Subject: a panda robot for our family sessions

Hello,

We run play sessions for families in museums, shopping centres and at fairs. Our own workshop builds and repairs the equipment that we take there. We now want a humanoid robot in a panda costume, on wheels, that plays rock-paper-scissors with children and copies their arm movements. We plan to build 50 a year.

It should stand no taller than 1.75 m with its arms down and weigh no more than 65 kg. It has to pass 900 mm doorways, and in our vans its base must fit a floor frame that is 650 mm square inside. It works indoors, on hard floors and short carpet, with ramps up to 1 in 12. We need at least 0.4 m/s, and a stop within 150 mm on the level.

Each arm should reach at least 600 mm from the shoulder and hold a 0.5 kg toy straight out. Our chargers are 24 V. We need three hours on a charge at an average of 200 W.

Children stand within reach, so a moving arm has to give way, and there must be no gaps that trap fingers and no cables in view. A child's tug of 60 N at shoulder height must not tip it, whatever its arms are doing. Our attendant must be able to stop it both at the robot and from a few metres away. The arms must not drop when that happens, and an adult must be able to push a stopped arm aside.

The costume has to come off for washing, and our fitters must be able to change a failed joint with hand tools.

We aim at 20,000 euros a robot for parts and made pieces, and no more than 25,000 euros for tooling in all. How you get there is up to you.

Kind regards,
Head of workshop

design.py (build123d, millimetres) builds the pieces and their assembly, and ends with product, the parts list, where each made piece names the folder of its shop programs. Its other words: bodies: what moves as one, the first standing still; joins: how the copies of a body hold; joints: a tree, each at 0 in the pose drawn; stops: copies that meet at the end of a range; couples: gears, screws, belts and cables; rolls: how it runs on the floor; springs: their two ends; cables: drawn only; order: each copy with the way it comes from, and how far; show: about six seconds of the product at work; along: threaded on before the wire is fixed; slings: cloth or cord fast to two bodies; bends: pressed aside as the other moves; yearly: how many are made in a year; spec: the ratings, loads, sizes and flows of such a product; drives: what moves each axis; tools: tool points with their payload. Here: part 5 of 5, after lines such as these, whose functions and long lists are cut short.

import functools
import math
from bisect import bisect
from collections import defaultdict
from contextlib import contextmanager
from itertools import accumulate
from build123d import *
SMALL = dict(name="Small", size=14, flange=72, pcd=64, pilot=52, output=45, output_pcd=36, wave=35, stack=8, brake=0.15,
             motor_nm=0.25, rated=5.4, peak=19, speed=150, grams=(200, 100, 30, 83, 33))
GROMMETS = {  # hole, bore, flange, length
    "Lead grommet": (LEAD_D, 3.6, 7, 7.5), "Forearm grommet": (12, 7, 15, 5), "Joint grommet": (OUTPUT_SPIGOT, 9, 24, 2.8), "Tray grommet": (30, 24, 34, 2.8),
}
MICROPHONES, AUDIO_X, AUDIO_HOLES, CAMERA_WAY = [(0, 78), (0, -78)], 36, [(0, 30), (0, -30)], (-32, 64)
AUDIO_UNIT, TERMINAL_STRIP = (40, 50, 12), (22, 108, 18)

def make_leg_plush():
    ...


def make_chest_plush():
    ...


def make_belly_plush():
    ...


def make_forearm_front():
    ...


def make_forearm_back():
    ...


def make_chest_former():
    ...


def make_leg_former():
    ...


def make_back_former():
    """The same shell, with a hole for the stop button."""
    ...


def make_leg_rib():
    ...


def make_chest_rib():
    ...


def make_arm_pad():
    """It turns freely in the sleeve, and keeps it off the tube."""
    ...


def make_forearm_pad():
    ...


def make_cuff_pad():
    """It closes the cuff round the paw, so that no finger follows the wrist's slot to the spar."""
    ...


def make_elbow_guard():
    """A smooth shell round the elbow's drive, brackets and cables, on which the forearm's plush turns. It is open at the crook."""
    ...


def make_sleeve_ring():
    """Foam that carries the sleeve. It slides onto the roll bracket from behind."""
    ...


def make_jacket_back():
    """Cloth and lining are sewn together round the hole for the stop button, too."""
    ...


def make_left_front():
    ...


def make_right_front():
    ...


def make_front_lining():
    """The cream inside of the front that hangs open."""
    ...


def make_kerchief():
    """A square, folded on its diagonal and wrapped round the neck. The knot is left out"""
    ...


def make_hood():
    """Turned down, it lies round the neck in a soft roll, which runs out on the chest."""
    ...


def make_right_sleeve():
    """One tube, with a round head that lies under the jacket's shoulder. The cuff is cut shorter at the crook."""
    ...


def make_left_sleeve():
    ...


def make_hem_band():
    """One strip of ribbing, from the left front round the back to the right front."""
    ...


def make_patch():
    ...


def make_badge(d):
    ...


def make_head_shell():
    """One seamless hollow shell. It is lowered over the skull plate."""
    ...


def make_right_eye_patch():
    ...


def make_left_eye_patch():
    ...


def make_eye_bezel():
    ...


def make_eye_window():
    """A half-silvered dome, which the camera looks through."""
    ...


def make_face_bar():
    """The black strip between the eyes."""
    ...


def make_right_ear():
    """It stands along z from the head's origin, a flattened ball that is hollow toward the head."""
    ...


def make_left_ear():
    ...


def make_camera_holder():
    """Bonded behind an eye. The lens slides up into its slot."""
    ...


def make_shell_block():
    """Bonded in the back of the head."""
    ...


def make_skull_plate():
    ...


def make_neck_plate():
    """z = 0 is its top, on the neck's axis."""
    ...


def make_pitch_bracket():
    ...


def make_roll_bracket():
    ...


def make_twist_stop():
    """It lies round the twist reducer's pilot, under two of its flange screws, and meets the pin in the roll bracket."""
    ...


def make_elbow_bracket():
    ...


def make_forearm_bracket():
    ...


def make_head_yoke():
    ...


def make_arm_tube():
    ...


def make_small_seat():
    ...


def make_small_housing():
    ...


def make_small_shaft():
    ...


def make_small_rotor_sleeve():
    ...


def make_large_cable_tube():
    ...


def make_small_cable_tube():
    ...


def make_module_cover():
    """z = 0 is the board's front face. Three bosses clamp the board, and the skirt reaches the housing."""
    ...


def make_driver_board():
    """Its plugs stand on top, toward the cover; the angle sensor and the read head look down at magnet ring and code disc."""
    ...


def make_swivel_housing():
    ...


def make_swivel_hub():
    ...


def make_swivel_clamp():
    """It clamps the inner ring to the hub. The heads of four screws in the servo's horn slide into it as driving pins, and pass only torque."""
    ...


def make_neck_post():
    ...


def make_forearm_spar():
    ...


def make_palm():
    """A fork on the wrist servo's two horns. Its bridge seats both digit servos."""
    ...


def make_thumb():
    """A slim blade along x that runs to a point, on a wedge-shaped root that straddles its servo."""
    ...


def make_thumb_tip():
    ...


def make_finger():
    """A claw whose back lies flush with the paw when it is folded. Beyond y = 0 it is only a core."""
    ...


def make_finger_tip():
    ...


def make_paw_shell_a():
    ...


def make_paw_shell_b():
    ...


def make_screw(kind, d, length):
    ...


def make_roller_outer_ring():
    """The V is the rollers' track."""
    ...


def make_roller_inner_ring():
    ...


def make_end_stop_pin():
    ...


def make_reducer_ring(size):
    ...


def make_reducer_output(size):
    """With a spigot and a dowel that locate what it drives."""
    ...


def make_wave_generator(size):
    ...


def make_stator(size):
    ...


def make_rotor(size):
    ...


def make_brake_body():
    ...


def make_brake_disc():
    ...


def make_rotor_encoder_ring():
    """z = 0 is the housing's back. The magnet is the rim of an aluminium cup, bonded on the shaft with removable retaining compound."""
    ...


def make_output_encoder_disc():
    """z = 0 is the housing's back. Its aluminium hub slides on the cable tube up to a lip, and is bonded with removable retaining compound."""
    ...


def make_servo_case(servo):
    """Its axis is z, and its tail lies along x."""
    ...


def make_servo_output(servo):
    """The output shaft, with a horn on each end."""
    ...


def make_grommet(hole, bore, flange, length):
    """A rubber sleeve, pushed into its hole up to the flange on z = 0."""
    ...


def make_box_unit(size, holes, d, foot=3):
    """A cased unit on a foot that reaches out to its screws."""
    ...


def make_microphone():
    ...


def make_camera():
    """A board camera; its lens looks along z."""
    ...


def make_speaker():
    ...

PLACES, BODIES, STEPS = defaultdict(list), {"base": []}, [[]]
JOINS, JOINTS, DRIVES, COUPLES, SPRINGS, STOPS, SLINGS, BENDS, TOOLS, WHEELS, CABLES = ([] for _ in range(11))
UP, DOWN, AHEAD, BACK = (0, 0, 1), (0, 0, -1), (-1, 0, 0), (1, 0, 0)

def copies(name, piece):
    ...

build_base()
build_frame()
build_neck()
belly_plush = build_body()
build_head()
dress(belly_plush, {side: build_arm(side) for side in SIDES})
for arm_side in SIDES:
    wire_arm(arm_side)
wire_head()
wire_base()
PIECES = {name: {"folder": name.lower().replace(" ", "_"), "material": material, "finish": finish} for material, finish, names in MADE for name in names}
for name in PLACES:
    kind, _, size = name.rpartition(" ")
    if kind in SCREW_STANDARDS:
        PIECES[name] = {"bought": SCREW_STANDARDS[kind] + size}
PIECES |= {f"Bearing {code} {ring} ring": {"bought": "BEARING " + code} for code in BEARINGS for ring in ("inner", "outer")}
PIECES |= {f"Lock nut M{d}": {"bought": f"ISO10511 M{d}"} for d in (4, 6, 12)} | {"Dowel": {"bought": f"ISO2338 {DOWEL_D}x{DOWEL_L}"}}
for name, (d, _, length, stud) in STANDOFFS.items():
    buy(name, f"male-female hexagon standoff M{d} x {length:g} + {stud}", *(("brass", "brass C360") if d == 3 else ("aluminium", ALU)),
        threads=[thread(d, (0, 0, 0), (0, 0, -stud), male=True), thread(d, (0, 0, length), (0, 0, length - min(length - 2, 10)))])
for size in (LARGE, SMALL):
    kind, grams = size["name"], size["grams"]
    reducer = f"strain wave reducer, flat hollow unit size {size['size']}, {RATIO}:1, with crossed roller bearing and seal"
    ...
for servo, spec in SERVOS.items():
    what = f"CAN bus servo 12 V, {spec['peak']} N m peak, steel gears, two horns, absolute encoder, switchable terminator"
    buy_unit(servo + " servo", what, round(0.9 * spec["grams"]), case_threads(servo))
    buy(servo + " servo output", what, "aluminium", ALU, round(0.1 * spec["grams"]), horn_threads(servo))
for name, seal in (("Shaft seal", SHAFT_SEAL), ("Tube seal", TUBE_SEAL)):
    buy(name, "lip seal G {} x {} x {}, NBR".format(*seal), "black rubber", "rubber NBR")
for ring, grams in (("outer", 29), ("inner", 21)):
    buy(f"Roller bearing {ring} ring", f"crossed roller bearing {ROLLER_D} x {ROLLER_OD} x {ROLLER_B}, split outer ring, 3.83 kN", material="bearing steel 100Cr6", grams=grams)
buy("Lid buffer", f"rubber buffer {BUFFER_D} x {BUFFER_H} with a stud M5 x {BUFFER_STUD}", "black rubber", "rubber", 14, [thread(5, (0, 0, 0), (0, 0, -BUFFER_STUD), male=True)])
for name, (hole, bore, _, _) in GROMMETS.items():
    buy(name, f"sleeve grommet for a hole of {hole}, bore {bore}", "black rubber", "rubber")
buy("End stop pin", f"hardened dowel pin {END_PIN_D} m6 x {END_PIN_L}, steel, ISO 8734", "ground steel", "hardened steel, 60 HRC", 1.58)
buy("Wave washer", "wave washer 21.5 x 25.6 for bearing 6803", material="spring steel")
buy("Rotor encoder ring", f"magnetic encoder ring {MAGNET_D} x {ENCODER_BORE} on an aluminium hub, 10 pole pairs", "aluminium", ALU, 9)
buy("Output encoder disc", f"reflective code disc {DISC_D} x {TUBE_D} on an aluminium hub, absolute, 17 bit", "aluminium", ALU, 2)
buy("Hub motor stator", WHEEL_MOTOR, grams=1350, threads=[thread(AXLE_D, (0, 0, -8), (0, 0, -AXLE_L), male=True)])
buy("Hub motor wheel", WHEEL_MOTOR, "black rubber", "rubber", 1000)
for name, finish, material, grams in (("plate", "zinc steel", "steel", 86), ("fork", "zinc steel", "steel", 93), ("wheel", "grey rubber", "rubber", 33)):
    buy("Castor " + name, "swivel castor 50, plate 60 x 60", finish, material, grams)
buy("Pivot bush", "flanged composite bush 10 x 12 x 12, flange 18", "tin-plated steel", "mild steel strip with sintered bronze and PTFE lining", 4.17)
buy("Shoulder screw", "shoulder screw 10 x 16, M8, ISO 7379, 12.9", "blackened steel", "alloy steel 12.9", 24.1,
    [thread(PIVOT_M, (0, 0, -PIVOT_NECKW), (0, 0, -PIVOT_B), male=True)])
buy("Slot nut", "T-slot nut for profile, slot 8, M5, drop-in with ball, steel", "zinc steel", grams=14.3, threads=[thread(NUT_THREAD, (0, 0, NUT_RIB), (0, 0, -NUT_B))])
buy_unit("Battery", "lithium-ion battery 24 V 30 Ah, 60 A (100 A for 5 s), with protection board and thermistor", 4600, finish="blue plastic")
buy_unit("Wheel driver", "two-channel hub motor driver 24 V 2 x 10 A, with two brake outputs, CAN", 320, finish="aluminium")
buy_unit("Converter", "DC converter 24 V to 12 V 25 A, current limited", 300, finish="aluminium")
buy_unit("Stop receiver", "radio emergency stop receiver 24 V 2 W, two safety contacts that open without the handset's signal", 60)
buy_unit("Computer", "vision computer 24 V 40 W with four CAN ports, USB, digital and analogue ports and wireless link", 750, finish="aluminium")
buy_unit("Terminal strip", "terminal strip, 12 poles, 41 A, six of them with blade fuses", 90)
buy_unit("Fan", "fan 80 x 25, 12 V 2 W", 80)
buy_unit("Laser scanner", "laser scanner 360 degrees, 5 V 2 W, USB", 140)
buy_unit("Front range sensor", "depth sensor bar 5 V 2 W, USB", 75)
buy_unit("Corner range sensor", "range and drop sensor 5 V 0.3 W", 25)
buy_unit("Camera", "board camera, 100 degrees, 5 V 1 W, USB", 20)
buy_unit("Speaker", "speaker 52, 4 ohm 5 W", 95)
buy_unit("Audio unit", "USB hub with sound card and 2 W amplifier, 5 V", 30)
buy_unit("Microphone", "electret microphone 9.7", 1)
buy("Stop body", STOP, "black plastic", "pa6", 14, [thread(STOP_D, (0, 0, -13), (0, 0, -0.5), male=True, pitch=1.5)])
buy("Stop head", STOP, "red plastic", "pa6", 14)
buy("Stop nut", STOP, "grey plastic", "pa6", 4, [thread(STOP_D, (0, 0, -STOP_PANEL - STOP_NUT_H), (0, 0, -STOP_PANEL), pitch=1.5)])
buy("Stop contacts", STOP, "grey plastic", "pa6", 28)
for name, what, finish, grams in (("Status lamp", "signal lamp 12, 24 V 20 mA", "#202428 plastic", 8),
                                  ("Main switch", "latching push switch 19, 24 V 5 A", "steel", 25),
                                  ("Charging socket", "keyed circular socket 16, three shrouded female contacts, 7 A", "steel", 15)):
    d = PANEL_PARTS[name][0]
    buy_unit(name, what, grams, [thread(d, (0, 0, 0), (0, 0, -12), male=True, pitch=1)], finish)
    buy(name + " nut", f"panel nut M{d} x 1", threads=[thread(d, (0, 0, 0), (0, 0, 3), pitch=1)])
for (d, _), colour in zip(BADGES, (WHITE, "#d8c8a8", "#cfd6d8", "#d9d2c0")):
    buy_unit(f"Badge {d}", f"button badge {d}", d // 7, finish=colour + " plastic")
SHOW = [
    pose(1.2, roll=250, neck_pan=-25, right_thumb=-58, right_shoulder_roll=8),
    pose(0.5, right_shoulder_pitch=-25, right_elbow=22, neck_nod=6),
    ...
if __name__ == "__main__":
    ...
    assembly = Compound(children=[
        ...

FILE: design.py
        *copies("Large cable tube", make_large_cable_tube()),  # Large cable tube
        *copies("Rotor encoder ring", make_rotor_encoder_ring()),  # Rotor encoder ring
        *copies("Output encoder disc", make_output_encoder_disc()),  # Output encoder disc
        *copies("Driver board", make_driver_board()),  # Driver board
        *copies("Module cover", make_module_cover()),  # Module cover
        *copies("Cap screw M3x30", make_screw("Cap screw", 3, 30)),  # Cap screw M3x30
        *copies("Neck plate", make_neck_plate()),  # Neck plate
        *copies("Large servo", make_servo_case("Large")),  # Large servo
        *copies("Large servo output", make_servo_output("Large")),  # Large servo output
        *copies("Sunk screw M3x12", make_screw("Sunk screw", 3, 12)),  # Sunk screw M3x12
        *copies("Swivel housing", make_swivel_housing()),  # Swivel housing
        *copies("End stop pin", make_end_stop_pin()),  # End stop pin
        *copies("Roller bearing outer ring", make_roller_outer_ring()),  # Roller bearing outer ring
        *copies("Roller bearing inner ring", make_roller_inner_ring()),  # Roller bearing inner ring
        *copies("Swivel hub", make_swivel_hub()),  # Swivel hub
        *copies("Swivel clamp", make_swivel_clamp()),  # Swivel clamp
        *copies("Cap screw M2.5x5", make_screw("Cap screw", 2.5, 5)),  # Cap screw M2.5x5
        *copies("Neck post", make_neck_post()),  # Neck post
        *copies("Cap screw M3x12", make_screw("Cap screw", 3, 12)),  # Cap screw M3x12
        *copies("Head yoke", make_head_yoke()),  # Head yoke
        *copies("Cap screw M2.5x8", make_screw("Cap screw", 2.5, 8)),  # Cap screw M2.5x8
        *copies("Cap screw M4x16", make_screw("Cap screw", 4, 16)),  # Cap screw M4x16
        *copies("Leg former", make_leg_former()),  # Leg former
        *copies("Leg rib", make_leg_rib()),  # Leg rib
        *copies("Chest rib", make_chest_rib()),  # Chest rib
        *copies("Chest former", make_chest_former()),  # Chest former
        *copies("Back former", make_back_former()),  # Back former
        *copies("Leg plush", make_leg_plush()),  # Leg plush
        *copies("Chest plush", make_chest_plush()),  # Chest plush
        *copies("Belly plush", make_belly_plush()),  # Belly plush
        *copies("Skull plate", make_skull_plate()),  # Skull plate
        *copies("Joint grommet", make_grommet(*GROMMETS["Joint grommet"])),  # Joint grommet
        *copies("Camera holder", make_camera_holder()),  # Camera holder
        *copies("Camera", make_camera()),  # Camera
        *copies("Tapping screw 2.2x6.5", make_screw("Tapping screw", 2.2, 6.5)),  # Tapping screw 2.2x6.5
        *copies("Tapping screw 2.9x9.5", make_screw("Tapping screw", 2.9, 9.5)),  # Tapping screw 2.9x9.5
        *copies("Speaker", make_speaker()),  # Speaker
        *copies("Audio unit", make_box_unit(AUDIO_UNIT, AUDIO_HOLES, 3)),  # Audio unit
        *copies("Microphone", make_microphone()),  # Microphone
        *copies("Shell block", make_shell_block()),  # Shell block
        *copies("Head shell", make_head_shell()),  # Head shell
        *copies("Right eye patch", make_right_eye_patch()),  # Right eye patch
        *copies("Eye window", make_eye_window()),  # Eye window
        *copies("Eye bezel", make_eye_bezel()),  # Eye bezel
        *copies("Left eye patch", make_left_eye_patch()),  # Left eye patch
        *copies("Face bar", make_face_bar()),  # Face bar
        *copies("Right ear", make_right_ear()),  # Right ear
        *copies("Left ear", make_left_ear()),  # Left ear
        *copies("Pitch bracket", make_pitch_bracket()),  # Pitch bracket
        *copies("Sunk screw M3x10", make_screw("Sunk screw", 3, 10)),  # Sunk screw M3x10
        *copies("Arm tube", make_arm_tube()),  # Arm tube
        *copies("Elbow bracket", make_elbow_bracket()),  # Elbow bracket
        *copies("Small housing", make_small_housing()),  # Small housing
        *copies("Small stator", make_stator(SMALL)),  # Small stator
        *copies("Small seat", make_small_seat()),  # Small seat
        *copies("Small shaft", make_small_shaft()),  # Small shaft
        *copies("Small brake body", make_brake_body()),  # Small brake body
        *copies("Small brake disc", make_brake_disc()),  # Small brake disc
        *copies("Small rotor sleeve", make_small_rotor_sleeve()),  # Small rotor sleeve
        *copies("Small rotor", make_rotor(SMALL)),  # Small rotor
        *copies("Small wave generator", make_wave_generator(SMALL)),  # Small wave generator
        *copies("Small reducer ring", make_reducer_ring(SMALL)),  # Small reducer ring
        *copies("Small reducer output", make_reducer_output(SMALL)),  # Small reducer output
        *copies("Small cable tube", make_small_cable_tube()),  # Small cable tube
        *copies("Twist stop", make_twist_stop()),  # Twist stop
        *copies("Cap screw M3x35", make_screw("Cap screw", 3, 35)),  # Cap screw M3x35
        *copies("Roll bracket", make_roll_bracket()),  # Roll bracket
        *copies("Forearm bracket", make_forearm_bracket()),  # Forearm bracket
        *copies("Forearm grommet", make_grommet(*GROMMETS["Forearm grommet"])),  # Forearm grommet
        *copies("Forearm spar", make_forearm_spar()),  # Forearm spar
        *copies("Medium servo", make_servo_case("Medium")),  # Medium servo
        *copies("Medium servo output", make_servo_output("Medium")),  # Medium servo output
        *copies("Palm", make_palm()),  # Palm
        *copies("Small servo", make_servo_case("Small")),  # Small servo
        *copies("Small servo output", make_servo_output("Small")),  # Small servo output
        *copies("Cap screw M2x10", make_screw("Cap screw", 2, 10)),  # Cap screw M2x10
        *copies("Thumb", make_thumb()),  # Thumb
        *copies("Thumb tip", make_thumb_tip()),  # Thumb tip
        *copies("Cap screw M2x8", make_screw("Cap screw", 2, 8)),  # Cap screw M2x8
        *copies("Finger", make_finger()),  # Finger
        *copies("Finger tip", make_finger_tip()),  # Finger tip
        *copies("Cap screw M2x14", make_screw("Cap screw", 2, 14)),  # Cap screw M2x14
        *copies("Paw shell A", make_paw_shell_a()),  # Paw shell A
        *copies("Paw shell B", make_paw_shell_b()),  # Paw shell B
        *copies("Elbow guard", make_elbow_guard()),  # Elbow guard
        *copies("Arm pad", make_arm_pad()),  # Arm pad
        *copies("Forearm pad", make_forearm_pad()),  # Forearm pad
        *copies("Cuff pad", make_cuff_pad()),  # Cuff pad
        *copies("Forearm front", make_forearm_front()),  # Forearm front
        *copies("Forearm back", make_forearm_back()),  # Forearm back
        *copies("Sleeve ring", make_sleeve_ring()),  # Sleeve ring
        *copies("Right sleeve", make_right_sleeve()),  # Right sleeve
        *copies("Left sleeve", make_left_sleeve()),  # Left sleeve
        *copies("Jacket back", make_jacket_back()),  # Jacket back
        *copies("Right front", make_right_front()),  # Right front
        *copies("Left front", make_left_front()),  # Left front
        *copies("Front lining", make_front_lining()),  # Front lining
        *copies("Hem band", make_hem_band()),  # Hem band
        *copies("Patch", make_patch()),  # Patch
        *copies("Hood", make_hood()),  # Hood
        *copies("Kerchief", make_kerchief()),  # Kerchief
        *copies("Badge 78", make_badge(78)),  # Badge 78
        *copies("Badge 58", make_badge(58)),  # Badge 58
        *copies("Badge 54", make_badge(54)),  # Badge 54
        *copies("Badge 44", make_badge(44)),  # Badge 44
    ])

product = {
    "name": "A panda-costumed wheeled humanoid",
    "yearly": 50,
    "pieces": PIECES,
    "bodies": BODIES,
    "joins": JOINS,  # machine screws without a lock nut go in with medium thread-locker; those in or through ABS go in dry, as it cracks ABS
    "joints": JOINTS,
    "drives": DRIVES,
    "couples": COUPLES,
    "springs": SPRINGS,
    "stops": STOPS,
    "slings": SLINGS,
    "bends": BENDS,
    "tools": TOOLS,
    "rolls": {"along": list(AHEAD), "wheels": WHEELS},
    # Electrics. The battery (24 V, 30 Ah, own protection) feeds the power board by two 10 mm2 cores, a shrouded XT90 and an 80 A fuse.
    # Its ground is bonded to the frame at one screw of that board; the chassis is left bare in its threads and under the deck posts.
    # Charging, at 4 A: socket, 5 A fuse, main fuse, battery.
    # Logic rail, 24 V 3 A, through a 5 A fuse and the main switch: the computer, the stop receiver and the relays' coils.
    # Stop circuit, in two channels: the coil of each main relay is fed through one contact of the button on the back, and one of the radio
    #   receiver, whose handset the adult carries. Either cuts the drive rail; the eight brakes of the arms and the two of the wheels then close.
    # Drive rail, 24 V, 69 A if all drives peak at once, through two 80 A relays in series. The computer closes the first, then a precharge
    #   relay with 10 ohm, then the second; it reads the voltage behind each beforehand, and doesn't start if one has welded.
    #   Two diodes lead braking energy back to the battery when the relays are open. The rail feeds the status lamp, and
    #   the wheel driver (2 x 10 A peak, 20 A fuse, 2.5 mm2), with one cable to each hub motor, its encoder and its brake;
    #   the converter (13.5 A, 15 A fuse, 2.5 mm2); and the terminal strip on the column (35 A peak, 35 A fuse, 6 mm2).
    # Servo rail, 12 V 25 A, from the converter to the terminal strip in 4 mm2: ten bus servos (24.2 A peak together) and the fan.
    # The strip's fuses guard the thin cables: for each arm 15 A at 24 V and 7.5 A at 12 V, 7.5 A for the neck, and 1 A for the fan.
    # Arm bus, one for each arm, from the strip: 24 V (17.5 A for a few seconds, 6 A lasting), 12 V (7.6 A peak), return and CAN, from plug to plug
    #   through the hollow joints: pitch, roll, twist and elbow driver boards, then forearm, wrist, thumb and finger servos.
    #   Its cores have thin PTFE walls: six of 0.75 mm2 (two for 24 V, one for 12 V, three return) round the CAN pair, and beyond the elbow two of 0.5 mm2.
    #   Each driver board runs its motor (5 A peak in the large modules, 3.3 A in the small) and brake (0.2 A) from one plug. It reads the
    #   rotor's ring magnetically and the output's disc optically, so that neither disturbs the other.
    #   The cables are threaded with their contacts crimped, and the plug housings are pushed on afterward.
    # Neck bus, from the strip: 12 V (8.8 A peak) and CAN to the pan servo, and on to the nod servo.
    # CAN runs in four separate lines, each with 120 ohm at the computer and at its last node: both arms, the neck, and the wheel driver.
    # The computer has 5 V USB to the laser scanner, to the front sensor, which serves both corner sensors, and to the audio unit in
    #   the head, whose hub serves both cameras and whose sound card serves the speaker and both microphones.
    # At all times the drivers hold the paws to 0.25 m/s, and halt a shoulder at 10 N m, an elbow or upper-arm twist at 5 N m, and a forearm
    #   twist or wrist at 1.5 N m above its gravity load; the digits close with 0.15 N m, and press with 0.3 N m once both have met the toy.
    "cables": CABLES,
    "order": STEPS[0],
    "show": SHOW,
    "spec": {"grams": 63500, "volts": 24, "watts": 200, "run_hours": 3},
}
